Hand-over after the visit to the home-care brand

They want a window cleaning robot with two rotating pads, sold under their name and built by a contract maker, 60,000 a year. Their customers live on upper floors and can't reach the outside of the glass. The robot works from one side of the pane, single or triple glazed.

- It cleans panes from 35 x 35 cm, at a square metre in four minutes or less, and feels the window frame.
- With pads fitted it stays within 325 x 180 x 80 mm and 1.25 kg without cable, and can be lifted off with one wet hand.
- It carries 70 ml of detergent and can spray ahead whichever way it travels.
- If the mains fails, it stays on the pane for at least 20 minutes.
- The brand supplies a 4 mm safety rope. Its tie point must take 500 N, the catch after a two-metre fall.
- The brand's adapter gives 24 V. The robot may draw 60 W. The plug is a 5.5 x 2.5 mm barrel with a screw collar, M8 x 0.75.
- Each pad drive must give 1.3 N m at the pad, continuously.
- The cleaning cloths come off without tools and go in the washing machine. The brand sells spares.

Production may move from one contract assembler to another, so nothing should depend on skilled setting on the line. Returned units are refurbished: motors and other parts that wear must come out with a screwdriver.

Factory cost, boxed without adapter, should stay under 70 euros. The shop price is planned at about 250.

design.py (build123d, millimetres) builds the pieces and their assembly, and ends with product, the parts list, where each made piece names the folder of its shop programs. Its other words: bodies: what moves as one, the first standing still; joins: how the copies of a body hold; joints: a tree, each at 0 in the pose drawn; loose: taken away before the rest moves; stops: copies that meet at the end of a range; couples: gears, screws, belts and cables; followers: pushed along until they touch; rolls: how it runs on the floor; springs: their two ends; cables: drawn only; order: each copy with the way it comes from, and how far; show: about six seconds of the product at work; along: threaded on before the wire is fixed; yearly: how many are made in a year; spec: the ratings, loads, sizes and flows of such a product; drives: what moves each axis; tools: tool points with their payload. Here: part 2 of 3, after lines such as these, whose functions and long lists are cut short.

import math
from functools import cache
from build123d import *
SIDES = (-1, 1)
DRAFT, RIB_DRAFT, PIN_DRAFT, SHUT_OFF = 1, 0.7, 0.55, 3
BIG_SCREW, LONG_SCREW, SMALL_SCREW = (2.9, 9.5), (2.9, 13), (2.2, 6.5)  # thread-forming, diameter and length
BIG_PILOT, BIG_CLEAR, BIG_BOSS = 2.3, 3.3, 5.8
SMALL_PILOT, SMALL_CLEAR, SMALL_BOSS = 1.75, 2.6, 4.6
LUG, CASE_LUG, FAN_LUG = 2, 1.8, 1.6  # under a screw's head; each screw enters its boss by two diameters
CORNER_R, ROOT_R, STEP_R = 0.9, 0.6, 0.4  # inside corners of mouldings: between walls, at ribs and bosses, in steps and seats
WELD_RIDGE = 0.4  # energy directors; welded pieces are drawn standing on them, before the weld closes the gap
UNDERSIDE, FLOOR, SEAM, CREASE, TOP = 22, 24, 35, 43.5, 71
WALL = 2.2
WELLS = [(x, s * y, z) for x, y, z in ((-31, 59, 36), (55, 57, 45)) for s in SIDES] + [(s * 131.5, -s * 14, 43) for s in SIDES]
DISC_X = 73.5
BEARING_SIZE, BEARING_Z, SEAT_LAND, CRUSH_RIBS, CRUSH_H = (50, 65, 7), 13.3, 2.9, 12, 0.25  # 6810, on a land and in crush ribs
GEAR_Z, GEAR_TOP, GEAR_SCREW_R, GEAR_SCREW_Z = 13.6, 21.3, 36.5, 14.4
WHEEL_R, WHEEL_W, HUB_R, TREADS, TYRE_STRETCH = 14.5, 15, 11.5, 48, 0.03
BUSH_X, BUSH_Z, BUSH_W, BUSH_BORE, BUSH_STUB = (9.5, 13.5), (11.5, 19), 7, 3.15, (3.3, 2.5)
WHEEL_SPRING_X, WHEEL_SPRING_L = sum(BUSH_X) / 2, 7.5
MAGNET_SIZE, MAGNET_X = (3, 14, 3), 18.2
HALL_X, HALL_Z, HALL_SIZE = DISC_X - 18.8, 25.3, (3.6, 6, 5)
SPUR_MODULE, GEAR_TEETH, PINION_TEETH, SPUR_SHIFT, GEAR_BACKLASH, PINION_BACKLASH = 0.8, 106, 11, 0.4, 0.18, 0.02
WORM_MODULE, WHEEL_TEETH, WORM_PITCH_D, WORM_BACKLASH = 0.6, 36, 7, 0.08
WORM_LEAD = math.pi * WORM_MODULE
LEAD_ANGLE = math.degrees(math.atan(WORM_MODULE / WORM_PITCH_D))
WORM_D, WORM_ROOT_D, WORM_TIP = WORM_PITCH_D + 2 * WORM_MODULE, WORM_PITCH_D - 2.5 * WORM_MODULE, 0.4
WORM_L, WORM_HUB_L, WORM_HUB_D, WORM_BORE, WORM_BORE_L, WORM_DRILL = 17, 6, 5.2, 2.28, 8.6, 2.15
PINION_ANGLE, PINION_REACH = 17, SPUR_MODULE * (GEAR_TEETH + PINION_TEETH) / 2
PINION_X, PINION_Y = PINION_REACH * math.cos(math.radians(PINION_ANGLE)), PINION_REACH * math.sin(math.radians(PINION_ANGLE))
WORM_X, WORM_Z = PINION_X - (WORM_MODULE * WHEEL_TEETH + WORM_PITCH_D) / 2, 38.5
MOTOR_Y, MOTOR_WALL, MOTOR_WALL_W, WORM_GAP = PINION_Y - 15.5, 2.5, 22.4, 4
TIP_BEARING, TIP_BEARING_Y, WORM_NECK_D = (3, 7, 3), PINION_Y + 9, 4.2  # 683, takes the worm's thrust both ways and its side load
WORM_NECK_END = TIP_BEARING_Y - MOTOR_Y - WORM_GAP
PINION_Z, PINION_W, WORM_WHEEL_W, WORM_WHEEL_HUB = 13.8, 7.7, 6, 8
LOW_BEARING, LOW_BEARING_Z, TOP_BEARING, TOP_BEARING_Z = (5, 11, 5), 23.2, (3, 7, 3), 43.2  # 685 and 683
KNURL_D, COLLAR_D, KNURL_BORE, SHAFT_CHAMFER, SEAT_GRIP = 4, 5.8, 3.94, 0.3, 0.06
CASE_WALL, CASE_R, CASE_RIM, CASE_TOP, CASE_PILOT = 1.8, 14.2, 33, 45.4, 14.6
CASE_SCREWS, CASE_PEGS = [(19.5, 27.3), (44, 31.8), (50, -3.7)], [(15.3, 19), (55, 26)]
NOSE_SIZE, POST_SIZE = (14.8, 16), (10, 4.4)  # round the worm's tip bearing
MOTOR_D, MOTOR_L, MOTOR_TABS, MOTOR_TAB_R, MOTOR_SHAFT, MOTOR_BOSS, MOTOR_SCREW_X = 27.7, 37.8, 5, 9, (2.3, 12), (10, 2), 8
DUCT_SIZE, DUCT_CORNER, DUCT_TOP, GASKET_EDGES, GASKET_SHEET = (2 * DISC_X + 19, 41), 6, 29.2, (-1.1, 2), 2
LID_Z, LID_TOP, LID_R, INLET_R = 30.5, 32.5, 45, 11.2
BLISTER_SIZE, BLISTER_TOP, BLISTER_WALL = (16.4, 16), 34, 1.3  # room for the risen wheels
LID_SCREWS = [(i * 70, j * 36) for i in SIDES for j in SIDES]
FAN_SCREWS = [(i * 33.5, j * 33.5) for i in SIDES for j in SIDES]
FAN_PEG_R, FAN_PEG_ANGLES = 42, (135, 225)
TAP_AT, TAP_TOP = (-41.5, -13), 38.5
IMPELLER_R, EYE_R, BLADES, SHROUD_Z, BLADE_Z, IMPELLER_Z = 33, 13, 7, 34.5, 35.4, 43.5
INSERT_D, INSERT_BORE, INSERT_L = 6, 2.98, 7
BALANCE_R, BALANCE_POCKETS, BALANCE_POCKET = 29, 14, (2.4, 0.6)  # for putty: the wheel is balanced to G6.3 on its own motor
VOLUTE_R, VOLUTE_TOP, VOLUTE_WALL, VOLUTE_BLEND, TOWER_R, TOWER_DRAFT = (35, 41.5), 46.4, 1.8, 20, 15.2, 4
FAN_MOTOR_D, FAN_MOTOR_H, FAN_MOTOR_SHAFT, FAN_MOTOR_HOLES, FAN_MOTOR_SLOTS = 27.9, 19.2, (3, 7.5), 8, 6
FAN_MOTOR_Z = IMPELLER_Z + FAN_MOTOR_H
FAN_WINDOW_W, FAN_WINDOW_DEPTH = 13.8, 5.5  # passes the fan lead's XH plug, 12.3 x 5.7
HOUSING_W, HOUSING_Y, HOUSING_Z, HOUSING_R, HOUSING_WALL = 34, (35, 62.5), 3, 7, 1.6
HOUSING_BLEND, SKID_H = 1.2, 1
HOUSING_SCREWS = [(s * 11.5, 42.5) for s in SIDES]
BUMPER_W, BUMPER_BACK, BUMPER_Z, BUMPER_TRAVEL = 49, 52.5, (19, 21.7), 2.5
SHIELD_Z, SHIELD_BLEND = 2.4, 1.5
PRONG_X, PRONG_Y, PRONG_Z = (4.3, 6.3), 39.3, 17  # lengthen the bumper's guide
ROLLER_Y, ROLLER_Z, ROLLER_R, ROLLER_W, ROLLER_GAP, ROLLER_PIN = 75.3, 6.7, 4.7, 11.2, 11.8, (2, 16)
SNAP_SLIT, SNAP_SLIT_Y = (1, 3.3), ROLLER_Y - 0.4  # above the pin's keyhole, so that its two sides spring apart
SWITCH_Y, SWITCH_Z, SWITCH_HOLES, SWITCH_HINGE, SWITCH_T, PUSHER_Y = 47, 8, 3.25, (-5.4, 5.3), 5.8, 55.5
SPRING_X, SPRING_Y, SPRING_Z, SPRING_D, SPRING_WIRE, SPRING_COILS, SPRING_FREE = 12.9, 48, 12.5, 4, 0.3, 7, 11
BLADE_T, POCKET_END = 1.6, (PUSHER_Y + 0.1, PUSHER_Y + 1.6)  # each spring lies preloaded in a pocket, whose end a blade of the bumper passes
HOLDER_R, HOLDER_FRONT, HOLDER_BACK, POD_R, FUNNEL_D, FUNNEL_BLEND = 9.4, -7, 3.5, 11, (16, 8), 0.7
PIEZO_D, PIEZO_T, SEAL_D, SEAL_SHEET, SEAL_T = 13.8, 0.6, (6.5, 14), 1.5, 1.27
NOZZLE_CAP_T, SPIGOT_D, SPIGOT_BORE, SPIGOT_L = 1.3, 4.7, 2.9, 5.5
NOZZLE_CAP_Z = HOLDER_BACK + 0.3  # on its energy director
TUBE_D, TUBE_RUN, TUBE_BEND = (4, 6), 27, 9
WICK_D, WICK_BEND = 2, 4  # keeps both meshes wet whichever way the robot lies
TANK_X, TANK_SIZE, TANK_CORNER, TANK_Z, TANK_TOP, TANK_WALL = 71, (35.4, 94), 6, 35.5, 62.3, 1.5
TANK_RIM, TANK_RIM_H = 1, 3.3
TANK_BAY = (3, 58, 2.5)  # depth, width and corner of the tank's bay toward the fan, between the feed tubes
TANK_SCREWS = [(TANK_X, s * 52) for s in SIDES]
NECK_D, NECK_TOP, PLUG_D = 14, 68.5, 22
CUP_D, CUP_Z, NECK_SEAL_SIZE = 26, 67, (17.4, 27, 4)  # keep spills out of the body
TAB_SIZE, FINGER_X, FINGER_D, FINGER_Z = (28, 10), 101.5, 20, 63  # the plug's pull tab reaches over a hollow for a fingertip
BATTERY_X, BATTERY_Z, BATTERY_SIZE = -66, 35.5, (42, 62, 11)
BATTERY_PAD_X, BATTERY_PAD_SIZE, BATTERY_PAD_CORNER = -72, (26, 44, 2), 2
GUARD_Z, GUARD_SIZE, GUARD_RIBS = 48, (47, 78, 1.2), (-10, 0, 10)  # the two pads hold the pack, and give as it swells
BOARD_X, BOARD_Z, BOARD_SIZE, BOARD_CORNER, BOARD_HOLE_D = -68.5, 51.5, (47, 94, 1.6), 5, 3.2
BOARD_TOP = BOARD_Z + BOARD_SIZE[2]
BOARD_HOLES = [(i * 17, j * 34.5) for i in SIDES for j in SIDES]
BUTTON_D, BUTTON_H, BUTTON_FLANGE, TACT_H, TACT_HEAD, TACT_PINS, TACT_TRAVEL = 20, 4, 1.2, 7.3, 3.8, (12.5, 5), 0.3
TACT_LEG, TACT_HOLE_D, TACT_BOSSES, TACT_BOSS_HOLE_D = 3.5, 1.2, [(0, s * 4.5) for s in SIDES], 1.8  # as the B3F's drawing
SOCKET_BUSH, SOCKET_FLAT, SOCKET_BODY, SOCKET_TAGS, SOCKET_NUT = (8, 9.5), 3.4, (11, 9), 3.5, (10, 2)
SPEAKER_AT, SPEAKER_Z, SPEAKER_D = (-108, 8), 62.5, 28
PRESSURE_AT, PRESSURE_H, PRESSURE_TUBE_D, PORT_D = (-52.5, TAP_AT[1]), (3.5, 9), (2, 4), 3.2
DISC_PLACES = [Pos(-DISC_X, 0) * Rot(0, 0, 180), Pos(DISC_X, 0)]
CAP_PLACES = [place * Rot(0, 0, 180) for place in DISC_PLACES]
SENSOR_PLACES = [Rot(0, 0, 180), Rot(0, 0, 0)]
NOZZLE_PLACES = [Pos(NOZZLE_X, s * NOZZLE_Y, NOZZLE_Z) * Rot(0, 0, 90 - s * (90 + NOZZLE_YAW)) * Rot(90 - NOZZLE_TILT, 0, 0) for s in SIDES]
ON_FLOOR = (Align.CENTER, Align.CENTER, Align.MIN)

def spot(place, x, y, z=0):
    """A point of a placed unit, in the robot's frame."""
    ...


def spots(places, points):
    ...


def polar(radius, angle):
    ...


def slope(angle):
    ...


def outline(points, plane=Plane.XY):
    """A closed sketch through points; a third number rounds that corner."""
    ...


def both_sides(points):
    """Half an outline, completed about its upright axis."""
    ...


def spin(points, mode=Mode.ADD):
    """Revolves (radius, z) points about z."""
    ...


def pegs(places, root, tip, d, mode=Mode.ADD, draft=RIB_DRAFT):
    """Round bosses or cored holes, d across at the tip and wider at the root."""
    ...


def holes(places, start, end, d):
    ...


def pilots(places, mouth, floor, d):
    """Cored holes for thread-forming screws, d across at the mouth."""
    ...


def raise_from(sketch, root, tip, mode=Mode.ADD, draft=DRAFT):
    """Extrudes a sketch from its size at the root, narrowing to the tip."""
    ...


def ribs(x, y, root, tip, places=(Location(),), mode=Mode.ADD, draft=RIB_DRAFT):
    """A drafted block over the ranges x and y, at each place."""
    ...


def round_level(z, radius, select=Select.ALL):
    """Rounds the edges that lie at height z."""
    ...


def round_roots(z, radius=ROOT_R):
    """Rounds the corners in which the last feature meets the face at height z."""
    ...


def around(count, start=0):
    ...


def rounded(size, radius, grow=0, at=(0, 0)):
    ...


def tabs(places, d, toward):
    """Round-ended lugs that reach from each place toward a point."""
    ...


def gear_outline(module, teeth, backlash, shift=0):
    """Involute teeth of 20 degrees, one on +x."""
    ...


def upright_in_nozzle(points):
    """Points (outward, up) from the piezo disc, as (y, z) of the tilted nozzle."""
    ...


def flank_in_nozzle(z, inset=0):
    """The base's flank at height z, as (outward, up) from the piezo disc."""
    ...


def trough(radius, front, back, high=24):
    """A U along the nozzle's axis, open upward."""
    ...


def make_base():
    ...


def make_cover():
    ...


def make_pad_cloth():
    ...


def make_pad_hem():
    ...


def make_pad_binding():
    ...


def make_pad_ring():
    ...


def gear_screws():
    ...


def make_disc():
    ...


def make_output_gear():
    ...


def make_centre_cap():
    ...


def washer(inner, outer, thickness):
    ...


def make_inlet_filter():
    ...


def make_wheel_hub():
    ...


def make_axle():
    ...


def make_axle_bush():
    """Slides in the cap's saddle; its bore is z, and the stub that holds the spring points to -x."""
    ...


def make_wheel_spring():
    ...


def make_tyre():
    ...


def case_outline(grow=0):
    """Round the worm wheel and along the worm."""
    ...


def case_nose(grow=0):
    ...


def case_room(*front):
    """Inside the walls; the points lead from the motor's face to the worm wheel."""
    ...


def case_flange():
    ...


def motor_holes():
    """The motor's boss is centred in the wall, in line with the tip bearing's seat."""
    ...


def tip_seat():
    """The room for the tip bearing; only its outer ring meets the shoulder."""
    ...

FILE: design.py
def make_gear_case():
    axis, seat_r, seat_top = [(PINION_X, PINION_Y)], LOW_BEARING[1] / 2, LOW_BEARING_Z + LOW_BEARING[2]
    half = MOTOR_WALL_W / 2
    floor = FLOOR + CASE_WALL
    wall_section = outline([(MOTOR_Y, FLOOR), (MOTOR_Y + MOTOR_WALL + 0.15, FLOOR), (MOTOR_Y + MOTOR_WALL - 0.1, CASE_TOP), (MOTOR_Y, CASE_TOP)], Plane.YZ.offset(WORM_X))
    with BuildPart() as room:
        raise_from(case_room((PINION_X, PINION_Y - CASE_R + CASE_WALL)), CASE_RIM, floor)
        extrude(wall_section, MOTOR_WALL_W, both=True, mode=Mode.SUBTRACT)
        fillet(room.edges().filter_by_position(Axis.Z, floor + 1, CASE_RIM - 1).sort_by_distance((0, MOTOR_Y, floor))[0], CORNER_R + 0.3)
        pegs(axis, FLOOR + 0.5, seat_top, CASE_PILOT, Mode.SUBTRACT)
        round_level(floor, CORNER_R)
    with BuildPart() as wall:  # carries the motor
        extrude(wall_section, half + 1, both=True)
        extrude(outline([(WORM_X - half, FLOOR), (WORM_X + half, FLOOR), (WORM_X + half, CASE_RIM), (WORM_X + half - 0.2, CASE_TOP), (WORM_X - half + 0.2, CASE_TOP), (WORM_X - half, CASE_RIM)], Plane.XZ), 10, both=True, mode=Mode.INTERSECT)
    with BuildPart() as case:
        for skin in (case_outline(), case_nose()):
            raise_from(skin, CASE_RIM - CASE_LUG, FLOOR)
        raise_from(case_flange(), CASE_RIM - CASE_LUG, CASE_RIM, draft=0)
        add(room.part, mode=Mode.SUBTRACT)
        raise_from(rounded(POST_SIZE, 1, at=(WORM_X, TIP_BEARING_Y + 2.6)), FLOOR, CASE_RIM - CASE_LUG, Mode.SUBTRACT)  # cores the nose
        raise_from(rounded(POST_SIZE, 0.5, at=(WORM_X, TIP_BEARING_Y + POST_SIZE[1] / 2)), CASE_RIM - 0.5, CASE_TOP - CASE_WALL - 0.2, draft=PIN_DRAFT)
        round_roots(CASE_RIM, STEP_R)
        add(tip_seat(), mode=Mode.SUBTRACT)
        add(wall.part)
        pegs(axis, UNDERSIDE + 0.2, FLOOR + 0.5, CASE_PILOT, draft=0)
        round_roots(FLOOR, STEP_R)
        chamfer(case.edges().group_by(Axis.Z)[0], 0.3)
        holes(axis, LOW_BEARING_Z, seat_top, 2 * seat_r - SEAT_GRIP)
        pegs(axis, seat_top, seat_top - 0.3, 2 * seat_r - SEAT_GRIP, Mode.SUBTRACT, draft=45)
        holes(axis, UNDERSIDE, LOW_BEARING_Z, 2 * seat_r - 2)
        pegs(CASE_PEGS, CASE_RIM, CASE_RIM + CASE_LUG, 2, draft=2)
        holes(CASE_SCREWS, CASE_RIM - CASE_LUG, CASE_RIM, BIG_CLEAR)
        extrude(motor_holes(), -MOTOR_WALL - 0.3, mode=Mode.SUBTRACT)
    return case.part


def motor_wall_gap():
    """The motor's wall closes this side of the gear cover."""
    with BuildPart() as gap:
        ribs((WORM_X - MOTOR_WALL_W / 2 - 4, WORM_X + MOTOR_WALL_W / 2 + 0.4), (MOTOR_Y - 2, MOTOR_Y + MOTOR_WALL + 0.1), CASE_RIM, CASE_TOP, draft=-SHUT_OFF)
    return gap.part


def make_gear_cover():
    axis, seat_top = [(PINION_X, PINION_Y)], TOP_BEARING_Z + TOP_BEARING[2]
    ceiling, side = CASE_TOP - CASE_WALL, WORM_X + MOTOR_WALL_W / 2
    with BuildPart() as room:
        raise_from(case_room((side, MOTOR_Y), (side, PINION_Y)), CASE_RIM, ceiling)
        raise_from(case_nose(-CASE_WALL), CASE_RIM, ceiling)
        round_level(ceiling, CORNER_R - 0.2)  # clear of the tip bearing's post
    with BuildPart() as cover:
        for skin in (case_outline(), case_nose()):
            raise_from(skin, CASE_RIM + CASE_LUG, CASE_TOP)
        raise_from(case_flange(), CASE_RIM, CASE_RIM + CASE_LUG, draft=0)
        add([room.part, motor_wall_gap()], mode=Mode.SUBTRACT)
        fork, gap = (TIP_BEARING_Y - 1.6, TIP_BEARING_Y), TIP_BEARING[1] / 2 - 0.9  # holds the tip bearing's outer ring in its seat
        ribs((WORM_X - NOSE_SIZE[0] / 2 + 1, WORM_X + 4.6), fork, CASE_TOP - 1, WORM_Z - 3, draft=PIN_DRAFT)
        ribs((WORM_X - gap, WORM_X + gap), (fork[0] - 0.2, fork[1] + 0.2), WORM_Z - 3, WORM_Z + gap, mode=Mode.SUBTRACT)
        pegs(axis, TOP_BEARING_Z, seat_top + 1.6, TOP_BEARING[1] + 3.2)
        round_roots(CASE_TOP, CORNER_R)
        round_level(seat_top + 1.6, CORNER_R)
        holes(axis, TOP_BEARING_Z, seat_top, TOP_BEARING[1] - SEAT_GRIP)
        pegs(axis, TOP_BEARING_Z, TOP_BEARING_Z + 0.3, TOP_BEARING[1] - SEAT_GRIP, Mode.SUBTRACT, draft=45)
        holes(axis, seat_top, seat_top + 0.4, TOP_BEARING[1] - 1.6)
        holes(CASE_SCREWS, CASE_RIM, CASE_RIM + CASE_LUG, BIG_CLEAR)
        holes(CASE_PEGS, CASE_RIM, CASE_RIM + CASE_LUG, 2.2)
    return cover.part


def make_worm():
    """Single start, right hand; the hub is at z = 0."""
    depth = (WORM_D - WORM_ROOT_D) / 2 + 0.1
    mouth, root = WORM_TIP / 2 + depth * slope(20), WORM_ROOT_D / 2
    first = PINION_Y - MOTOR_Y - WORM_GAP - 4.5 * WORM_LEAD
    journal, end = TIP_BEARING[0] / 2, WORM_NECK_END + TIP_BEARING[2]
    groove = outline([(root, -WORM_TIP / 2), (root + depth, -mouth), (root + depth, mouth), (root, WORM_TIP / 2)], Plane.XZ)
    with BuildPart() as turn:
        sweep(groove, Edge.make_helix(WORM_LEAD, WORM_LEAD, root), is_frenet=True)
    with BuildPart() as worm:
        spin([(WORM_BORE / 2 + 0.3, 0), (WORM_HUB_D / 2, 0), (WORM_HUB_D / 2, WORM_HUB_L), (WORM_D / 2, WORM_HUB_L), (WORM_D / 2, WORM_L), (WORM_NECK_D / 2, WORM_L),
              (WORM_NECK_D / 2, WORM_NECK_END), (journal, WORM_NECK_END), (journal, end - 0.2), (journal - 0.2, end), (0, end),
              (0, WORM_BORE_L + 0.7 + WORM_DRILL / 2 * slope(31)), (WORM_DRILL / 2, WORM_BORE_L + 0.7), (WORM_DRILL / 2, WORM_BORE_L), (WORM_BORE / 2, WORM_BORE_L), (WORM_BORE / 2, 0.3)])
        for k in range(8):
            add(Pos(0, 0, first + k * WORM_LEAD) * turn.part, mode=Mode.SUBTRACT)
    return worm.part


def worm_wheel_body(rim):
    """Hub and web inside a rim, about the wheel's middle plane."""
    bore, side, hub = KNURL_BORE / 2, WORM_WHEEL_W / 2, WORM_WHEEL_HUB / 2
    with BuildPart() as wheel:
        add(rim)
        for s in SIDES:
            spin([(3.7, s * 1.1, 0.5), (8.2, s * 1.1, 0.5), (8.3, s * side), (3.6, s * side)], Mode.SUBTRACT)
            pegs([(0, 0)], 0, s * hub, 7.1)
        spin([(0, -hub), (bore + 0.3, -hub), (bore, 0.3 - hub), (bore, hub - 0.3), (bore + 0.3, hub), (0, hub)], Mode.SUBTRACT)
    return wheel.part


def make_worm_wheel():
    twist = math.degrees(WORM_WHEEL_W * slope(LEAD_ANGLE) / (WORM_MODULE * WHEEL_TEETH))
    teeth = gear_outline(WORM_MODULE, WHEEL_TEETH, WORM_BACKLASH)
    with BuildPart() as rim:
        loft([Pos(0, 0, s * WORM_WHEEL_W / 2) * Rot(0, 0, s * twist) * teeth for s in SIDES], ruled=True)
    return worm_wheel_body(rim.part)


def make_pinion():
    with BuildPart() as pinion:
        extrude(gear_outline(SPUR_MODULE, PINION_TEETH, PINION_BACKLASH, SPUR_SHIFT), PINION_W)
        holes([(0, 0)], 0, PINION_W, KNURL_BORE)
    return pinion.part


def shaft_steps():
    """Diameter and upper end of each step of the pinion shaft, from the pinion's underside."""
    tops = (PINION_Z + PINION_W, LOW_BEARING_Z + LOW_BEARING[2], WORM_Z - WORM_WHEEL_HUB / 2, TOP_BEARING_Z - 0.15, TOP_BEARING_Z + TOP_BEARING[2] - 0.1)
    return [(d, top - PINION_Z) for d, top in zip((KNURL_D, LOW_BEARING[0], COLLAR_D, KNURL_D, TOP_BEARING[0]), tops)]


def make_pinion_shaft():
    with BuildPart() as shaft:
        low = 0
        for d, high in shaft_steps():
            pegs([(0, 0)], low, high, d, draft=0)
            low = high
        ends = shaft.edges().filter_by(GeomType.CIRCLE).group_by(Axis.Z)
        chamfer([ends[k].sort_by(SortBy.RADIUS)[-1] for k in (0, 1, -1)], SHAFT_CHAMFER)
    return shaft.part


# ---------------------------------------------------------------- duct and fan


def make_duct_gasket():
    with BuildPart() as gasket:
        with BuildSketch():
            add(rounded(DUCT_SIZE, DUCT_CORNER, GASKET_EDGES[1]))
            add(rounded(DUCT_SIZE, DUCT_CORNER, GASKET_EDGES[0]), mode=Mode.SUBTRACT)  # clear of the tyres
        extrude(amount=GASKET_SHEET)
    return gasket.part


def fan_pegs():
    """They centre the impeller's eye on the lid's inlet."""
    return [polar(FAN_PEG_R, angle) for angle in FAN_PEG_ANGLES]


def hall_pockets(grow):
    return Sketch([rounded(HALL_SIZE, 0.5, grow, (s * HALL_X, 0)).face() for s in SIDES])


def blisters(grow):
    return Sketch([rounded(BLISTER_SIZE, 1, grow, (s * DISC_X, 0)).face() for s in SIDES])


def make_duct_lid():
    battery_end = BATTERY_X + BATTERY_SIZE[0] / 2
    with BuildPart() as lid:
        with BuildSketch() as plate:
            add(rounded(DUCT_SIZE, DUCT_CORNER, GASKET_EDGES[1] + 0.3))
            Circle(LID_R)
            add(tabs(LID_SCREWS, 7, lambda x, y: (x, y / 2)))
            add(tabs(FAN_SCREWS, 8, lambda x, y: (x / 2, y / 2)))
        raise_from(plate.sketch, LID_Z, LID_TOP, draft=0)
        raise_from(blisters(BLISTER_WALL + 0.1), LID_TOP, BLISTER_TOP)
        raise_from(blisters(0), LID_Z, BLISTER_TOP - BLISTER_WALL, Mode.SUBTRACT)
        pegs([(0, 0)], LID_TOP, SHROUD_Z - 0.1, 2 * EYE_R - 1.2)  # reaches into the impeller's eye
        pegs([(0, 0)], SHROUD_Z, LID_Z, 2 * INLET_R, Mode.SUBTRACT)
        raise_from(hall_pockets(1.35), LID_Z, HALL_Z)
        raise_from(hall_pockets(0.15), LID_TOP, HALL_Z, Mode.SUBTRACT, RIB_DRAFT)  # each Hall switch is glued in airtight, flush with the lower end
        ribs((battery_end + 0.1, battery_end + 1.6), (-6, 6), LID_TOP - 0.5, BATTERY_Z + 4)
        for x, y in LID_SCREWS:
            for s in SIDES:  # stiffen the lugs
                ribs((x + s * 2.3, x + s * 3.5), (y / 4, y), LID_TOP, BLISTER_TOP)
        bed = BATTERY_PAD_SIZE[0] / 2 - 1
        ribs((BATTERY_PAD_X - bed, BATTERY_PAD_X + bed), (-0.6, 0.6), LID_TOP, BLISTER_TOP, [Pos(0, s * y) for y in (15, 20.5) for s in SIDES])  # the battery's bed
        pegs(fan_pegs(), LID_TOP, LID_TOP + FAN_LUG, 2, draft=2)
        pegs([TAP_AT], LID_TOP - 0.5, TAP_TOP, PORT_D)  # pressure tap
        pilots([TAP_AT], TAP_TOP, LID_Z, PORT_D - 1.7)
        holes(LID_SCREWS, LID_Z, LID_TOP, SMALL_CLEAR)
        holes(FAN_SCREWS, LID_Z, LID_TOP, BIG_CLEAR)
    return lid.part


def volute(grow):
    """Widens anticlockwise from the tongue to the outlet, which faces +y."""
    point = lambda k: polar(VOLUTE_R[0] + (VOLUTE_R[1] - VOLUTE_R[0]) * k / 4 + grow, 120 + 75 * k)
    with BuildSketch() as sketch:
        with BuildLine():
            first = ThreePointArc(point(0), point(1), point(2))
            TangentArc(point(2), point(4), tangent=first % 1)
            ThreePointArc(point(4), polar(VOLUTE_R[0] + 3 + grow, 90), point(0))
        make_face()
        fillet(sketch.vertices().filter_by_position(Axis.Y, 0, LID_R), VOLUTE_BLEND)
    return sketch.sketch


def fan_body(share):
    """Volute and tower: their room at 0, their skin at 1."""
    wall, top = share * VOLUTE_WALL, VOLUTE_TOP - (1 - share) * VOLUTE_WALL
    with BuildPart() as body:
        raise_from(volute(0.2 + wall), LID_TOP, top)
        round_level(top, CORNER_R + wall)
        pegs([(0, 0)], top - 0.5, FAN_MOTOR_Z + share * LUG, 2 * (TOWER_R + share * LUG), draft=TOWER_DRAFT)
        round_roots(top, CORNER_R + VOLUTE_WALL - wall)
        round_level(FAN_MOTOR_Z + share * LUG, CORNER_R + wall)
    return body.part


def fan_lead_window():
    with BuildPart() as window:
        ribs((-TOWER_R - 5, 4 - TOWER_R), (-FAN_WINDOW_W / 2, FAN_WINDOW_W / 2), FAN_MOTOR_Z + 3, FAN_MOTOR_Z - FAN_WINDOW_DEPTH, draft=3)
    return window.part


def fan_outlet():
    with BuildPart() as outlet:
        ribs((-16, 19), (25, 50), LID_TOP, VOLUTE_TOP - VOLUTE_WALL, draft=3)
    return outlet.part


def make_fan_housing():
    with BuildPart() as housing:
        add(fan_body(1))
        raise_from(tabs(FAN_SCREWS, 8, lambda x, y: (0.7 * x, 0.7 * y)), LID_TOP, LID_TOP + FAN_LUG, draft=0)
        round_roots(LID_TOP + FAN_LUG, CORNER_R)
        add([fan_body(0), fan_outlet(), fan_lead_window()], mode=Mode.SUBTRACT)
        holes(FAN_SCREWS, LID_TOP, LID_TOP + FAN_LUG, BIG_CLEAR)
        holes(fan_pegs(), LID_TOP, LID_TOP + FAN_LUG, 2.2)
        holes([polar(FAN_MOTOR_HOLES, 90 * k) for k in range(4)], FAN_MOTOR_Z, FAN_MOTOR_Z + LUG, 3.4)
        holes([(0, 0)], FAN_MOTOR_Z, FAN_MOTOR_Z + LUG, 6.5)
        holes([polar(11.5, 45 + 90 * k) for k in range(4)], FAN_MOTOR_Z, FAN_MOTOR_Z + LUG, 4)  # cooling air
    return housing.part


def blades(thickness):
    """Curved backward for an impeller that turns anticlockwise."""
    with BuildSketch() as blade:
        SlotArc(Edge.make_three_point_arc(polar(EYE_R + 1.5, 0), polar(23, -36), polar(IMPELLER_R - 1.6, -60)), thickness)
    return Sketch([(turn * blade.sketch).face() for turn in around(BLADES)])


def make_impeller_hub():
    """Knurled, and moulded into the impeller."""
    bore = INSERT_BORE / 2
    with BuildPart() as hub:
        spin([(bore, -INSERT_L), (INSERT_D / 2, -INSERT_L), (INSERT_D / 2, 0), (bore + 0.3, 0), (bore, -0.3)])
    return hub.part


def make_impeller():
    """Its back is z = 0."""
    plate, tip = -1.5, BLADE_Z - IMPELLER_Z
    with BuildPart() as impeller:
        spin([(INSERT_D / 2, -INSERT_L), (INSERT_D / 2 + 1.4, -INSERT_L), (INSERT_D / 2 + 2.4, plate, 1), (IMPELLER_R, plate), (IMPELLER_R, 0), (INSERT_D / 2, 0)])
        raise_from(blades(1.2), plate + 0.5, tip + WELD_RIDGE, draft=RIB_DRAFT)
        round_roots(plate)
        raise_from(blades(0.6), tip + WELD_RIDGE, tip, draft=30)
        holes([polar(BALANCE_R, 360 * k / BALANCE_POCKETS) for k in range(BALANCE_POCKETS)], 0, -BALANCE_POCKET[1], BALANCE_POCKET[0])
    return impeller.part


def make_impeller_shroud():
    top = BLADE_Z + WELD_RIDGE + 0.3
    with BuildPart() as shroud:
        spin([(EYE_R, LID_TOP + 0.8), (EYE_R + 1.2, LID_TOP + 0.8), (EYE_R + 1.2, SHROUD_Z), (IMPELLER_R, SHROUD_Z), (IMPELLER_R, top), (EYE_R, top, 0.6)])
        raise_from(blades(1.12), BLADE_Z, top, Mode.SUBTRACT, draft=0)  # locate the blades for welding
    return shroud.part


# ---------------------------------------------------------------- side sensors


def housing_body(wall):
    """The sensor housing's skin, or the room a wall further in."""
    half, (back, front), low, top = HOUSING_W / 2 - wall, HOUSING_Y, HOUSING_Z + wall, UNDERSIDE
    with BuildPart() as body:
        raise_from(outline(both_sides([(7.5 - wall / 2, back + wall), (half + 1, 49.7 + wall / 2), (half + 1, front - wall)])), top, low - 1)
        extrude(outline(both_sides([(half - 0.3, low, HOUSING_R - wall), (half, top)]), Plane.XZ), -front - 1, mode=Mode.INTERSECT)
        extrude(outline([(45 + wall / 4, low), (back - 2, low + 6 + wall / 8), (back - 2, 0), (45, 0)], Plane.YZ), half + 1, both=True, mode=Mode.SUBTRACT)
        if not wall:
            fillet(body.faces().sort_by(Axis.Y)[-1].edges().sort_by(Axis.Z)[:-1], HOUSING_BLEND)
        pegs(HOUSING_SCREWS, 0, top - (0 if wall else LUG), 6.2 + 2 * wall, Mode.SUBTRACT)
    return body.part


def bumper_track():
    """The bumper slides on this step, and its back wall is the inner stop."""
    with BuildPart() as track:
        ribs((-HOUSING_W, HOUSING_W), (BUMPER_BACK - BUMPER_TRAVEL, HOUSING_Y[1] + 5), BUMPER_Z[0] - 0.2, UNDERSIDE, draft=-SHUT_OFF)
    return track.part


def make_sensor_housing():
    floor = HOUSING_Z + HOUSING_WALL
    pins = [(s * SWITCH_HOLES, SWITCH_Y) for s in SIDES]
    with BuildPart() as room:
        add(housing_body(HOUSING_WALL))
        pegs(pins, floor - 1, SWITCH_Z, 3.4, Mode.SUBTRACT)
        pegs(pins, SWITCH_Z, SWITCH_Z + SWITCH_T - 0.8, 1.85, Mode.SUBTRACT, PIN_DRAFT)
        for s in SIDES:  # a seat, a bed, a fence and a slotted end for each spring
            across, top, slot = (s * (SPRING_X - 3.6), s * (SPRING_X + 4)), SPRING_Z + 3, BLADE_T / 2 + 0.2
            ribs((s * SPRING_X, s * (SPRING_X + SPRING_D / 2 + 0.3)), (SPRING_Y - 0.2, SPRING_Y + 2), UNDERSIDE, SPRING_Z - SPRING_D / 2)  # squares the seat in the slanted wall
            ribs(across, (SPRING_Y - 2.4, SPRING_Y + 0.1), floor - 1, top, mode=Mode.SUBTRACT)
            ribs(across, (SPRING_Y + 2, SPRING_Y + 3.4), floor - 1, SPRING_Z - SPRING_D / 2 - 0.05, mode=Mode.SUBTRACT)
            ribs((s * (SPRING_X - 3.6), s * (SPRING_X - 2.1)), (SPRING_Y - 1, POCKET_END[1]), floor - 1, top, mode=Mode.SUBTRACT)
            ribs(across, POCKET_END, floor - 1, top, mode=Mode.SUBTRACT)
            ribs((s * (SPRING_X - slot), s * (SPRING_X + slot)), (POCKET_END[0] - 0.5, POCKET_END[1] + 0.5), top, SWITCH_Z + 1.5)
    with BuildPart() as skid:
        with BuildSketch(Plane.XY.offset(HOUSING_Z + 0.2)):
            add(outline(both_sides([(5.3, 59.2), (5.3, 47.3), (7.3, 47.3), (7.3, 61.2, 1.5)])))
        extrude(amount=-SKID_H - 0.2, dir=(0, 0, 1))
        chamfer(skid.edges().group_by(Axis.Z)[0], 0.4)
    with BuildPart() as housing:
        add([housing_body(0), skid.part])
        pegs(HOUSING_SCREWS, UNDERSIDE, UNDERSIDE - LUG, 8.4, draft=0)
        add(room.part, mode=Mode.SUBTRACT)
        holes(HOUSING_SCREWS, UNDERSIDE - LUG, UNDERSIDE, SMALL_CLEAR)
        add(bumper_track(), mode=Mode.SUBTRACT)
    return housing.part


def shield_section(wall, drop=0):
    """What lies under the bumper's top and behind its front, a wall further in."""
    top = BUMPER_Z[1] - wall * (BUMPER_Z[1] - BUMPER_Z[0]) / WALL
    with BuildSketch(Plane.YZ) as section:
        with BuildLine():
            ThreePointArc((68, top), (71.3 - 0.55 * wall, 20.7 - wall), (73.4 - wall, 18 - 0.4 * wall))
            ThreePointArc((73.4 - wall, 18 - 0.4 * wall), (76.2 - wall, 10.5), (78.2 - wall, 1))
            Polyline((78.2 - wall, 1), (78.2 - wall + drop, -drop), (BUMPER_BACK - drop, -drop), (BUMPER_BACK - drop, top), (68, top))
        make_face()
    return section.sketch


def shield_face():
    """The bumper as seen from the front."""
    half, gap = BUMPER_W / 2, ROLLER_GAP / 2
    with BuildSketch(Plane.XZ) as face:
        with BuildLine():
            for s in SIDES:
                ThreePointArc((s * half, BUMPER_Z[0] - 0.5), (s * 16, 8.2), (s * gap, SHIELD_Z))
            Polyline((-half, BUMPER_Z[0] - 0.5), (-half, BUMPER_Z[1] + 0.1), (half, BUMPER_Z[1] + 0.1), (half, BUMPER_Z[0] - 0.5))
            Line((-gap, SHIELD_Z), (gap, SHIELD_Z))
        make_face()
        fillet(face.vertices().group_by(Axis.Y)[-1], SHIELD_BLEND)
    return face.sketch


def roller_window():
    with BuildPart() as window:
        ribs((-ROLLER_GAP / 2 - 0.55, ROLLER_GAP / 2 + 0.55), (68.5, 82), 0, ROLLER_Z + ROLLER_R + 0.4, draft=SHUT_OFF)
    return window.part


def make_bumper():
    half, gap, low = BUMPER_W / 2, ROLLER_GAP / 2, SWITCH_Z + 2
    under, stop = BUMPER_Z[0] + 0.5, HOUSING_Y[1] - HOUSING_WALL - 0.06
    with BuildPart() as room:
        extrude(shield_section(WALL, 1), half + 1, both=True)
        for s in SIDES:  # the roller's cheeks, and a stiffener outside each
            ribs((s * (gap - 0.2), s * (gap + 2)), (70, 80), under, SHIELD_Z + 0.6, mode=Mode.SUBTRACT, draft=0.6)
            ribs((s * 11.5, s * 13), (69.5, 80), under, 6, mode=Mode.SUBTRACT, draft=0.6)
    with BuildPart() as bumper:
        extrude(shield_section(0), half + 1, both=True)
        extrude(shield_face(), -85, mode=Mode.INTERSECT)
        extrude(outline(both_sides([(half + 0.1, BUMPER_BACK, 2), (half + 0.1, 71, 9), (half - 6, 82)])), UNDERSIDE, mode=Mode.INTERSECT)
        add([room.part, roller_window()], mode=Mode.SUBTRACT)
        ribs((-PRONG_X[1], PRONG_X[1]), (PUSHER_Y - 0.1, PUSHER_Y + 1.6), under, low)  # presses the switch
        ribs((-SPRING_X, SPRING_X), (POCKET_END[1] + BUMPER_TRAVEL - 0.15, stop), under, low, draft=PIN_DRAFT)  # stops on the housing's front, and on the spring pockets
        for s in SIDES:
            blade = (s * (SPRING_X - BLADE_T / 2), s * (SPRING_X + BLADE_T / 2))
            ribs(blade, (PUSHER_Y - 0.08, stop), under, low, draft=PIN_DRAFT)
            ribs(blade, (BUMPER_BACK + 0.2, PUSHER_Y + 0.5), under, SPRING_Z + SPRING_D / 2 + 0.15, draft=PIN_DRAFT)  # keeps the spring down
            prong = (s * PRONG_X[0], s * PRONG_X[1])
            ribs(prong, (PRONG_Y, BUMPER_BACK + 0.5), BUMPER_Z[0], BUMPER_Z[1])
            ribs(prong, (PRONG_Y, stop - 0.5), BUMPER_Z[0], PRONG_Z)
        lead_in = [(PUSHER_Y - 0.5, low + 1), (PUSHER_Y - 0.5, low), (PUSHER_Y + 0.5, low)]  # past the springs' ends and the switch's lever
        extrude(outline(lead_in, Plane.YZ), SPRING_X + BLADE_T, both=True, mode=Mode.SUBTRACT)
        with BuildSketch(Plane.YZ):  # the pin snaps up into this keyhole
            with Locations((ROLLER_Y, ROLLER_Z)):
                Circle(ROLLER_PIN[0] / 2)
                add(outline(both_sides([(0.85, 0), (0.85, -0.9), (1.1, -5)])))
            with Locations((SNAP_SLIT_Y, ROLLER_Z + SNAP_SLIT[1] / 2)):
                SlotOverall(SNAP_SLIT[1], SNAP_SLIT[0], rotation=90)
        extrude(amount=ROLLER_PIN[1] / 2 + 0.1, both=True, mode=Mode.SUBTRACT)
    return bumper.part


def make_roller():
    side, bore = ROLLER_W / 2, ROLLER_PIN[0] / 2 + 0.1
    with BuildPart() as roller:
        with BuildSketch(Plane.XZ):
            with BuildLine():
                ThreePointArc((ROLLER_R - 0.5, -side), (ROLLER_R, 0), (ROLLER_R - 0.5, side))
                Polyline((ROLLER_R - 0.5, side), (bore, side), (bore, -side), (ROLLER_R - 0.5, -side))
            make_face()
        revolve(axis=Axis.Z)
    return roller.part


def make_bumper_spring():
    return washer(SPRING_D - 2 * SPRING_WIRE, SPRING_D, PUSHER_Y - SPRING_Y)


# ---------------------------------------------------------------- spray


def make_nozzle_holder():
    """Its axis is z, pointing into the robot; the piezo disc lies on z = 0."""
    side_view = lambda points: outline(upright_in_nozzle(points), Plane.YZ)
    band = lambda near, far, low: [flank_in_nozzle(SEAM, near), flank_in_nozzle(low, near), flank_in_nozzle(low, far), flank_in_nozzle(SEAM, far)]
    mouth, throat, pocket = FUNNEL_D[0] / 2, FUNNEL_D[1] / 2, SEAL_D[1] / 2 + 0.15
    with BuildPart() as plate:
        extrude(side_view(band(0, WALL + 1.4, FLOOR)), HOLDER_R + 1, both=True)
        add(trough(HOLDER_R - 0.05, HOLDER_FRONT - 6, 10), mode=Mode.INTERSECT)
        extrude(side_view(band(WALL + 0.2, WALL + 1.4, FLOOR + 2)), HOLDER_R + 2, both=True)  # flanges behind the base's wall
    with BuildPart() as holder:
        pegs([(0, 0)], HOLDER_FRONT, HOLDER_BACK, 2 * HOLDER_R - 0.25, draft=0.6)
        extrude(side_view(band(0, 30, 5)), HOLDER_R + 1, both=True, mode=Mode.INTERSECT)
        add(plate.part)
        spin([(0, HOLDER_FRONT - 0.5), (mouth + 0.3, HOLDER_FRONT - 0.5), (throat, -SEAL_T - 0.6), (throat, -SEAL_T), (pocket, -SEAL_T), (pocket + 0.06, HOLDER_BACK), (0, HOLDER_BACK)], Mode.SUBTRACT)
        fillet(holder.edges(Select.NEW).filter_by_position(Axis.Z, HOLDER_FRONT - 1, -SEAL_T - 1), FUNNEL_BLEND)
        ribs((pocket - 1, HOLDER_R + 0.5), (-1.3, 1.3), HOLDER_BACK, -0.4, around(2), Mode.SUBTRACT)  # lets the piezo's leads out
    return holder.part

def make_nozzle_cap():
    low, top, plug = PIEZO_T + SEAL_T, NOZZLE_CAP_Z + NOZZLE_CAP_T, SEAL_D[1] / 2 + 0.08
    ridge = [(HOLDER_R - 1.6, NOZZLE_CAP_Z), (HOLDER_R - 1.35, HOLDER_BACK), (HOLDER_R - 1.25, HOLDER_BACK), (HOLDER_R - 1, NOZZLE_CAP_Z)]
    with BuildPart() as cap:
        spin([(FUNNEL_D[1] / 2, low), (plug - 0.3, low), (plug, low + 0.3), (plug, NOZZLE_CAP_Z), *ridge, (HOLDER_R - 0.5, NOZZLE_CAP_Z), (HOLDER_R - 0.5, top), (SPIGOT_D / 2 + 0.1, top),
              (SPIGOT_D / 2 - 0.05, top + SPIGOT_L), (SPIGOT_BORE / 2, top + SPIGOT_L), (SPIGOT_BORE / 2, HOLDER_BACK), (FUNNEL_D[1] / 2 - 0.1, HOLDER_BACK)])
    return cap.part


def make_nozzle_seal():
    return washer(*SEAL_D, SEAL_SHEET)


def tube_points(side):
    """From the nozzle's cap, round a corner, to the tank's wall."""
    place = NOZZLE_PLACES[SIDES.index(side)]
    start, corner = spot(place, 0, 0, NOZZLE_CAP_Z + NOZZLE_CAP_T + 0.3), spot(place, 0, 0, TUBE_RUN)
    return Vector(start), Vector(corner), Vector(TANK_X - TANK_SIZE[0] / 2 - TANK_RIM - 0.3, *corner[1:])


def tube_place(side):
    start, corner, end = tube_points(side)
    return Location(Plane(end, x_dir=(1, 0, 0), z_dir=(corner - start).cross(end - corner)))


def make_feed_tube():
    points = [Plane(tube_place(1)).to_local_coords(point) for point in tube_points(1)]
    with BuildPart() as tube:
        with BuildLine() as path:
            FilletPolyline([(point.X, point.Y) for point in reversed(points)], radius=TUBE_BEND)
        with BuildSketch(Plane.YZ):
            Circle(TUBE_D[1] / 2)
            Circle(TUBE_D[0] / 2, mode=Mode.SUBTRACT)
        sweep(path=path.wire())
    return tube.part


def make_wick():
    """From one mesh through its tube, round the tank behind the baffles, and on to the other."""
    far = TANK_X + TANK_SIZE[0] / 2 - TANK_WALL - WICK_D
    halves = []
    for side, place in zip(SIDES, NOZZLE_PLACES):
        _, corner, end = tube_points(side)
        into_tank = FilletPolyline(spot(place, 0, 0, 0.1), corner, end, radius=TUBE_BEND)
        halves.append([*into_tank.edges(), *FilletPolyline(end, (far, end.Y, end.Z), (far, 0, end.Z), radius=WICK_BEND).edges()])
    path = Wire([*halves[0], *halves[1]])
    with BuildPart() as wick:
        with BuildSketch(Plane(path @ 0, z_dir=path % 0)):
            Circle(WICK_D / 2)
        sweep(path=path)
    return wick.part


def tank_outline(grow):
    """The tank and its bay, which overlap."""
    deep, wide, corner = TANK_BAY
    reach = TANK_SIZE[0] / 2 + deep
    bay = rounded((reach, wide), corner, grow, (TANK_X - reach / 2, 0))
    return Sketch([rounded(TANK_SIZE, TANK_CORNER, grow, (TANK_X, 0)).face(), bay.face()])


def tank_outlets():
    """Where each spigot leaves the tank's wall; their z points to -x."""
    return [Location((TANK_X - TANK_SIZE[0] / 2, *tuple(tube_points(s)[1])[1:]), (0, -90, 0)) for s in SIDES]


def make_tank():
    with BuildPart() as tank:
        raise_from(tank_outline(0), TANK_Z, TANK_TOP, draft=RIB_DRAFT)
        raise_from(tank_outline(TANK_RIM), TANK_Z, TANK_Z + TANK_RIM_H)
        raise_from(tabs(TANK_SCREWS, 8, lambda x, y: (x, 0.8 * y)), TANK_Z, TANK_Z + LUG, draft=0)
        pegs([(TANK_X, 0)], TANK_TOP, NECK_TOP, NECK_D + 2 * TANK_WALL)
        with Locations(*tank_outlets()):
            with Locations((0, 0, -0.5)):
                Cone(SPIGOT_D / 2 + 0.1, SPIGOT_D / 2 - 0.05, SPIGOT_L + TANK_RIM + 0.5, align=ON_FLOOR)
        raise_from(tank_outline(-TANK_WALL), TANK_Z, TANK_TOP - TANK_WALL, Mode.SUBTRACT, RIB_DRAFT)
        raise_from(tank_outline(0), TANK_Z, TANK_Z + TANK_WALL + WELD_RIDGE, Mode.SUBTRACT, draft=0)  # the floor is welded into this rebate
        pegs([(TANK_X, 0)], TANK_TOP - TANK_WALL, NECK_TOP, NECK_D, Mode.SUBTRACT)
        with Locations(*tank_outlets()):
            with Locations((0, 0, -TANK_WALL - 0.5)):
                Cylinder(SPIGOT_BORE / 2, SPIGOT_L + TANK_RIM + 3, align=ON_FLOOR, mode=Mode.SUBTRACT)
        holes(TANK_SCREWS, TANK_Z, TANK_Z + LUG, BIG_CLEAR)
    return tank.part


def make_tank_floor():
    top = TANK_Z + TANK_WALL
    with BuildPart() as floor:
        raise_from(tank_outline(-0.03), TANK_Z, top, draft=0)
        raise_from(tank_outline(0.35 - TANK_WALL / 2), top, top + WELD_RIDGE, draft=37)  # a ridge all round, under the middle of the wall
        raise_from(tank_outline(-0.05 - TANK_WALL / 2), top + WELD_RIDGE, top, Mode.SUBTRACT, draft=37)
        ribs((TANK_X - 11, TANK_X + 12.5), (-0.55, 0.55), top, top + 4.5, [Pos(0, s * TANK_SIZE[1] / 5) for s in SIDES])  # baffles
    return floor.part


def make_neck_seal():
    return washer(*NECK_SEAL_SIZE)


def make_filler_plug():
    r, low = NECK_D / 2, NECK_TOP - 6
    with BuildPart() as plug:
        spin([(0, TOP), (PLUG_D / 2, TOP, 0.8), (PLUG_D / 2, NECK_TOP), (r + 0.25, NECK_TOP), (r + 0.25, low + 1), (r - 0.5, low), (r - 2, low), (r - 2.2, NECK_TOP), (0, NECK_TOP)])
        raise_from(tabs([(TAB_SIZE[0] - TAB_SIZE[1] / 2, 0)], TAB_SIZE[1], lambda x, y: (r, 0)), NECK_TOP, TOP - 0.2, draft=5)
        pegs([(TAB_SIZE[0] - 3.5, 0)], NECK_TOP, NECK_TOP - 1, 4, draft=30)  # for the fingertip to hook behind
        holes([(0, 0)], NECK_TOP, TOP, 0.5)  # lets air in as the tank empties; too fine to drip
    return plug.part


# ---------------------------------------------------------------- electrics


def make_button():
    """Stands on the switch's square head, with the board's top at z = 0; it also passes the status light and the remote's infrared."""
    top, r, foot, grip = TOP - BOARD_TOP, BUTTON_D / 2, TACT_H - 2.4, TACT_HEAD / 2 - 0.02
    under = top - 1.8
    with BuildPart() as core:  # of the stem
        ribs((0.1 - grip, grip - 0.1), (0.1 - grip, grip - 0.1), TACT_H, under)
        fillet(core.edges().filter_by_position(Axis.Z, TACT_H + 1, under), STEP_R)
    with BuildPart() as button:
        low, rim = top - BUTTON_H, r + BUTTON_FLANGE  # the flange keeps it under the cover
        spin([(0, top), (r - 0.1, top, 0.8), (r, low + BUTTON_FLANGE, ROOT_R), (rim, low + BUTTON_FLANGE), (rim, low), (r - 1.4, low), (r - 1.5, under, CORNER_R), (0, under)])
        raise_from(rounded((6.3, 6.3), 1), top - 1, foot, draft=PIN_DRAFT)
        round_roots(under, STEP_R)
        ribs((-grip, grip), (-grip, grip), foot, TACT_H, mode=Mode.SUBTRACT, draft=0)
        add(core.part, mode=Mode.SUBTRACT)
    return button.part


def make_battery_pad():
    with BuildPart() as pad:
        extrude(rounded(BATTERY_PAD_SIZE, BATTERY_PAD_CORNER), BATTERY_PAD_SIZE[2])
    return pad.part


def make_battery_guard():
    """Lies between the pack and the board's pins, in the board's frame; the board's screws clamp its four spacers."""
    x, y = BOARD_HOLES[-1]
    top = GUARD_Z + GUARD_SIZE[2]
    with BuildPart() as guard:
        raise_from(rounded(GUARD_SIZE, BOARD_CORNER), GUARD_Z, top, draft=0)
        pegs(BOARD_HOLES, top, BOARD_Z, BIG_BOSS + 0.2)
        ribs((-0.5, 0.5), (2 - y, y - 2), top, BOARD_Z, [Pos(at, 0) for at in GUARD_RIBS])  # back the board under the button
        ribs((-x, x), (-0.5, 0.5), top, BOARD_Z, [Pos(0, s * (y - 2)) for s in SIDES])
        pegs(BOARD_HOLES, BOARD_Z, GUARD_Z, BIG_CLEAR, Mode.SUBTRACT)
    return guard.part


def make_main_board():
    with BuildPart() as board:
        with BuildSketch():
            add(rounded(BOARD_SIZE, BOARD_CORNER))
            with Locations(*BOARD_HOLES):
                Circle(BOARD_HOLE_D / 2, mode=Mode.SUBTRACT)
            with GridLocations(*TACT_PINS, 2, 2):
                Circle(TACT_HOLE_D / 2, mode=Mode.SUBTRACT)
            with Locations(*TACT_BOSSES):
                Circle(TACT_BOSS_HOLE_D / 2, mode=Mode.SUBTRACT)
        extrude(amount=BOARD_SIZE[2])
    return board.part


# ---------------------------------------------------------------- bought parts


def tapping_screw(d, length):
    head, high = 1.9 * d, 0.83 * d
    with BuildPart() as screw:
        spin([(0, -length), (0.1 * d, -length), (d / 2, 0.8 * d - length), (d / 2, 0), (head / 2, 0), (head / 2, high, 0.45 * high), (0, high)])
        cross_recess(d, high)
    return screw.part


def pan_screw(d, length, head, high):
    with BuildPart() as screw:
        spin([(0, -length), (0.38 * d, -length), (d / 2, 0.12 * d - length), (d / 2, 0), (head / 2, 0), (head / 2, high, 0.45 * high), (0, high)])
        cross_recess(d, high)
    return screw.part


def cross_recess(d, high):
    with Locations((0, 0, high)):
        for angle in (0, 90):
            Box(d, 0.22 * d, high, rotation=(0, 0, angle), mode=Mode.SUBTRACT)


def dowel(d, length):
    with BuildPart() as pin:
        Cylinder(d / 2, length, align=ON_FLOOR)
        chamfer(pin.edges().filter_by(GeomType.CIRCLE), 0.1 * d)
    return pin.part


def bearing_rings(bore, outer, width):
    """Inner and outer ring of a sealed ball bearing; balls and seals go with the outer ring."""
    a, b, depth = bore / 2, outer / 2, (outer - bore) / 2
    edge, race, seal = min(0.3, 0.1 * depth), a + 0.32 * depth, b - 0.28 * depth
    with BuildPart() as inner_ring:
        spin([(a + edge, 0), (race, 0), (race, width), (a + edge, width), (a, width - edge), (a, edge)])
    with BuildPart() as outer_ring:
        spin([(race + 0.03, 0.3), (seal, 0.3), (seal, 0), (b - edge, 0), (b, edge), (b, width - edge), (b - edge, width), (seal, width), (seal, width - 0.3), (race + 0.03, width - 0.3)])
    return inner_ring.part, outer_ring.part


def make_drive_motor():
    with BuildPart() as motor:
        r, boss = MOTOR_D / 2, MOTOR_BOSS[0] / 2
        spin([(0, -MOTOR_L - 2.5), (boss, -MOTOR_L - 2.5), (boss, -MOTOR_L), (r - 0.5, -MOTOR_L), (r - 0.5, 5.5 - MOTOR_L), (r, 5.5 - MOTOR_L), (r, 0, 0.9), (boss, 0), (boss, MOTOR_BOSS[1]), (0, MOTOR_BOSS[1])])
        holes([(0, 0)], -3, MOTOR_BOSS[1], MOTOR_SHAFT[0] + 0.04)
        holes([(s * MOTOR_SCREW_X, 0) for s in SIDES], -3, 0, 2.5)
        ribs((MOTOR_TAB_R - 0.2, MOTOR_TAB_R + 0.2), (-1.4, 1.4), -MOTOR_L, -MOTOR_L - MOTOR_TABS, around(2, 90), draft=0)
    return motor.part


def make_drive_motor_shaft():
    with BuildPart() as shaft:
        pegs([(0, 0)], -2.9, MOTOR_SHAFT[1], MOTOR_SHAFT[0], draft=0)
        chamfer(shaft.edges().group_by(Axis.Z)[-1], 0.2)
    return shaft.part


def make_fan_motor_stator():
    with BuildPart() as stator:
        with BuildSketch():
            Circle(12)
            with PolarLocations(12, 4, 45):
                Circle(4, mode=Mode.SUBTRACT)
        extrude(amount=3.5)
        pegs([(0, 0)], 0, FAN_MOTOR_H - 3, 8.8, draft=0)  # bearing tube
        with BuildSketch(Plane.XY.offset(4.5)):  # wound teeth
            Circle(11)
            with PolarLocations(9.3, FAN_MOTOR_SLOTS):
                Rectangle(6.6, 0.9, mode=Mode.SUBTRACT)
        extrude(amount=11)
        holes([polar(FAN_MOTOR_HOLES, 90 * k) for k in range(4)], 0, 3.5, 3)
        holes([(0, 0)], 0, FAN_MOTOR_H, 4.5)
    return stator.part


def make_fan_motor_bell():
    r, (shaft, length) = FAN_MOTOR_D / 2, FAN_MOTOR_SHAFT
    with BuildPart() as bell:
        spin([(0, 0.5), (2.2, 0.5), (2.2, FAN_MOTOR_H - 2.5), (11.25, FAN_MOTOR_H - 2.5), (11.25, 4), (r, 4), (r, FAN_MOTOR_H - 1, 0.6), (5.5, FAN_MOTOR_H - 1), (5.5, FAN_MOTOR_H),
              (shaft / 2, FAN_MOTOR_H), (shaft / 2, FAN_MOTOR_H + length - 0.3), (shaft / 2 - 0.3, FAN_MOTOR_H + length), (0, FAN_MOTOR_H + length)])
        holes([polar(8.5, 60 * k) for k in range(6)], FAN_MOTOR_H - 2.5, FAN_MOTOR_H, 4.6)
    return bell.part


def make_microswitch():
    with BuildPart() as case:
        ribs((-6.4, 6.4), (-1.5, 5), 0, SWITCH_T, draft=0)
        chamfer(case.edges().filter_by(Axis.Z), 0.4)
        holes([(s * SWITCH_HOLES, 0) for s in SIDES], 0, SWITCH_T, 2)
        with Locations((-1.5, 3.6, SWITCH_T / 2)):
            Box(2.5, 2.8, 1.7, mode=Mode.SUBTRACT)  # the plunger's guide
        with Locations((*SWITCH_HINGE, SWITCH_T / 2)):
            Cylinder(0.65, 3.4, mode=Mode.SUBTRACT)
        with Locations(*[(k * 5.08, -3.25, SWITCH_T / 2) for k in (-1, 0, 1)]):
            Box(0.5, 3.5, 1.2)  # terminals
    return case.part


def make_microswitch_lever():
    with BuildPart() as lever:
        with Locations(Location((*SWITCH_HINGE, SWITCH_T / 2), (0, 0, 12.5))):
            Cylinder(0.6, 3.2)
            Box(10.8, 0.3, 3.2, align=(Align.MIN, Align.CENTER, Align.CENTER))
        with Locations(Location((-1.5, 5.03, SWITCH_T / 2), (90, 0, 0))):
            Cylinder(0.8, 2.06)  # plunger
    return lever.part


def make_piezo_disc():
    with BuildPart() as disc:
        spin([(0, -0.25), (1.4, 0.1), (2.4, 0.1), (2.4, 0), (PIEZO_D / 2, 0), (PIEZO_D / 2, PIEZO_T), (2.4, PIEZO_T), (2.4, 0.3), (1.4, 0.3), (0, 0)])
    return disc.part


def make_hall_switch():
    with BuildPart() as switch:
        extrude(rounded(HALL_SIZE, 0.5), HALL_SIZE[2])
    return switch.part


def make_pressure_sensor():
    with BuildPart() as sensor:
        Box(7, 7, PRESSURE_H[0], align=ON_FLOOR)
        pegs([(0, 0)], 0, PRESSURE_H[1], PORT_D, draft=0)
        holes([(0, 0)], 2, PRESSURE_H[1], 1)
    return sensor.part


def make_pressure_tube():
    span, port = TAP_AT[0] - PRESSURE_AT[0], BOARD_TOP + PRESSURE_H[1] - 3 - LID_TOP
    with BuildPart() as tube:
        with BuildLine(Plane.XZ) as path:
            rise = Line((0, 1), (0, port + 2))
            bow = TangentArc(rise @ 1, rise @ 1 - Vector(span, 0), tangent=rise % 1)
            Line(bow @ 1, (-span, port))
        with BuildSketch(Plane.XY.offset(1)):
            Circle(PRESSURE_TUBE_D[1] / 2)
            Circle(PRESSURE_TUBE_D[0] / 2, mode=Mode.SUBTRACT)
        sweep(path=path.wire())
    return tube.part


def make_battery():
    with BuildPart() as pack:
        Box(*BATTERY_SIZE, align=ON_FLOOR)
        fillet(pack.edges(), 1.5)
    return pack.part


def make_tact_switch():
    with BuildPart() as body:
        Box(12, 12, 3.5, align=ON_FLOOR)
        holes([(0, 0)], 2.2, 3.5, 7)
        pegs(TACT_BOSSES, 0, -1.5, TACT_BOSS_HOLE_D - 0.2, draft=0)
        with GridLocations(*TACT_PINS, 2, 2):
            with Locations((0, 0, -TACT_LEG)):
                Box(0.3, 1, TACT_LEG + 1, align=ON_FLOOR)
            with Locations((0, 0, 1)):
                Box(0.8, 1, 0.3, align=ON_FLOOR)
    return body.part


def make_tact_plunger():
    with BuildPart() as plunger:
        pegs([(0, 0)], 2.2 + TACT_TRAVEL, 4.3, 6.8, draft=0)
        ribs((-TACT_HEAD / 2, TACT_HEAD / 2), (-TACT_HEAD / 2, TACT_HEAD / 2), 4.3, TACT_H, draft=0)
    return plunger.part


def make_socket():
    """Its shoulder is z = 0, against the cover's inside."""
    (bush, top), (body, deep) = SOCKET_BUSH, SOCKET_BODY
    with BuildPart() as socket:
        pegs([(0, 0)], 0, top, bush, draft=0)
        Box(bush, 2 * SOCKET_FLAT, 2 * top, mode=Mode.INTERSECT)
        pegs([(0, 0)], -deep, 0, body, draft=0)
        spin([(1.22, 0), (2.85, 0), (2.85, top), (0, top), (0, top - 1), (1.22, top - 1, 0.7)], Mode.SUBTRACT)
        with Locations(*[(0, 3 * s, -deep - SOCKET_TAGS / 2) for s in SIDES]):
            Box(2.2, 0.4, SOCKET_TAGS)  # tags: sleeve, pin
    return socket.part


def make_socket_nut():
    with BuildPart() as nut:
        with BuildSketch():
            RegularPolygon(SOCKET_NUT[0] / 2, 6, major_radius=False)
            Circle(SOCKET_BUSH[0] / 2, mode=Mode.SUBTRACT)
        extrude(amount=SOCKET_NUT[1])
    return nut.part


def make_speaker():
    r = SPEAKER_D / 2
    with BuildPart() as speaker:
        spin([(0, -5), (6.75, -5, 0.5), (6.75, -3.1), (r - 2.6, -3.1), (r - 2.3, -1.1), (r, -1.1), (r, 0), (r - 2, 0), (r - 2, -0.5), (4.9, -1.8), (0, -0.8)])
        with Locations((8.9, 0, -3.4)):
            Box(3.6, 5.1, 0.6)  # terminals
    return speaker.part


# ---------------------------------------------------------------- places

GEAR_PHASE = PINION_ANGLE + 180 / GEAR_TEETH
TURNED_DISCS = [place * Rot(0, 0, GEAR_PHASE) for place in DISC_PLACES]
PINION_PLACES = [place * Pos(PINION_X, PINION_Y) for place in DISC_PLACES]
MOTOR_PLACES = [place * Pos(WORM_X, MOTOR_Y, WORM_Z) * Rot(-90, 0, 0) for place in DISC_PLACES]
AXLE_PLACES = [place * Pos(0, 0, WHEEL_R) * Rot(0, 90, 0) for place in CAP_PLACES]
WHEEL_SPRING_PLACES = [place * Pos(s * WHEEL_SPRING_X, 0, BUSH_Z[1]) for place in CAP_PLACES for s in SIDES]
ROLLER_PLACES = [place * Pos(0, ROLLER_Y, ROLLER_Z) * Rot(0, 90, 0) for place in SENSOR_PLACES]
SWITCH_PLACES = [place * Pos(0, SWITCH_Y, SWITCH_Z) for place in SENSOR_PLACES]
SPRING_PLACES = [place * Pos(s * SPRING_X, SPRING_Y, SPRING_Z) * Rot(-90, 0, 0) for place in SENSOR_PLACES for s in SIDES]
FAN_MOTOR_PLACE = Pos(0, 0, FAN_MOTOR_Z) * Rot(180, 0, 0)
BOARD_FACE = Pos(BOARD_X, 0, BOARD_TOP)
UPWARD = Rot(180, 0, 0)


def screwed(points, z, turn=Location()):
    return [Pos(x, y, z) * turn for x, y in points]


if __name__ == "__main__":
    disc, output_gear, cap, inlet_filter = make_disc(), make_output_gear(), make_centre_cap(), make_inlet_filter()
    cloth, hem, binding, pad_ring = make_pad_cloth(), make_pad_hem(), make_pad_binding(), make_pad_ring()
    hub, tyre, axle, bush, magnet = make_wheel_hub(), make_tyre(), make_axle(), make_axle_bush(), washer(*MAGNET_SIZE)
    case, case_cover, worm, worm_wheel, pinion, shaft = make_gear_case(), make_gear_cover(), make_worm(), make_worm_wheel(), make_pinion(), make_pinion_shaft()
    motor, motor_shaft, hall, wheel_spring = make_drive_motor(), make_drive_motor_shaft(), make_hall_switch(), make_wheel_spring()
    big_rings, low_rings, top_rings, tip_rings = (bearing_rings(*size) for size in (BEARING_SIZE, LOW_BEARING, TOP_BEARING, TIP_BEARING))
    housing, bumper, roller, pin, spring = make_sensor_housing(), make_bumper(), make_roller(), dowel(*ROLLER_PIN), make_bumper_spring()
    switch, lever = make_microswitch(), make_microswitch_lever()
    holder, nozzle_cap, seal, piezo, tube = make_nozzle_holder(), make_nozzle_cap(), make_nozzle_seal(), make_piezo_disc(), make_feed_tube()
    big, long, small, battery_pad = tapping_screw(*BIG_SCREW), tapping_screw(*LONG_SCREW), tapping_screw(*SMALL_SCREW), make_battery_pad()
    motor_screw, fan_motor_screw = pan_screw(2.5, 5, 5, 2.1), pan_screw(3, 5, 5.6, 2.4)
    assembly = Compound(children=[
        Location() * make_base(),  # Base-1
        Location() * make_cover(),  # Cover-1
        *[Pos(x, y, top - LUG) * UPWARD * big for x, y, top in WELLS],  # Cover screw
        *[place * disc for place in TURNED_DISCS],  # Disc
        *[place * output_gear for place in TURNED_DISCS],  # Output gear
        *[place * small for place in screwed(spots(TURNED_DISCS, gear_screws()), GEAR_SCREW_Z)],  # Gear screw
        *[place * Pos(0, 0, BEARING_Z) * big_rings[0] for place in DISC_PLACES],  # Disc bearing inner ring
        *[place * Pos(0, 0, BEARING_Z) * big_rings[1] for place in DISC_PLACES],  # Disc bearing outer ring
        *[place * pad_ring for place in TURNED_DISCS],  # Pad ring
        *[place * cloth for place in TURNED_DISCS],  # Pad cloth
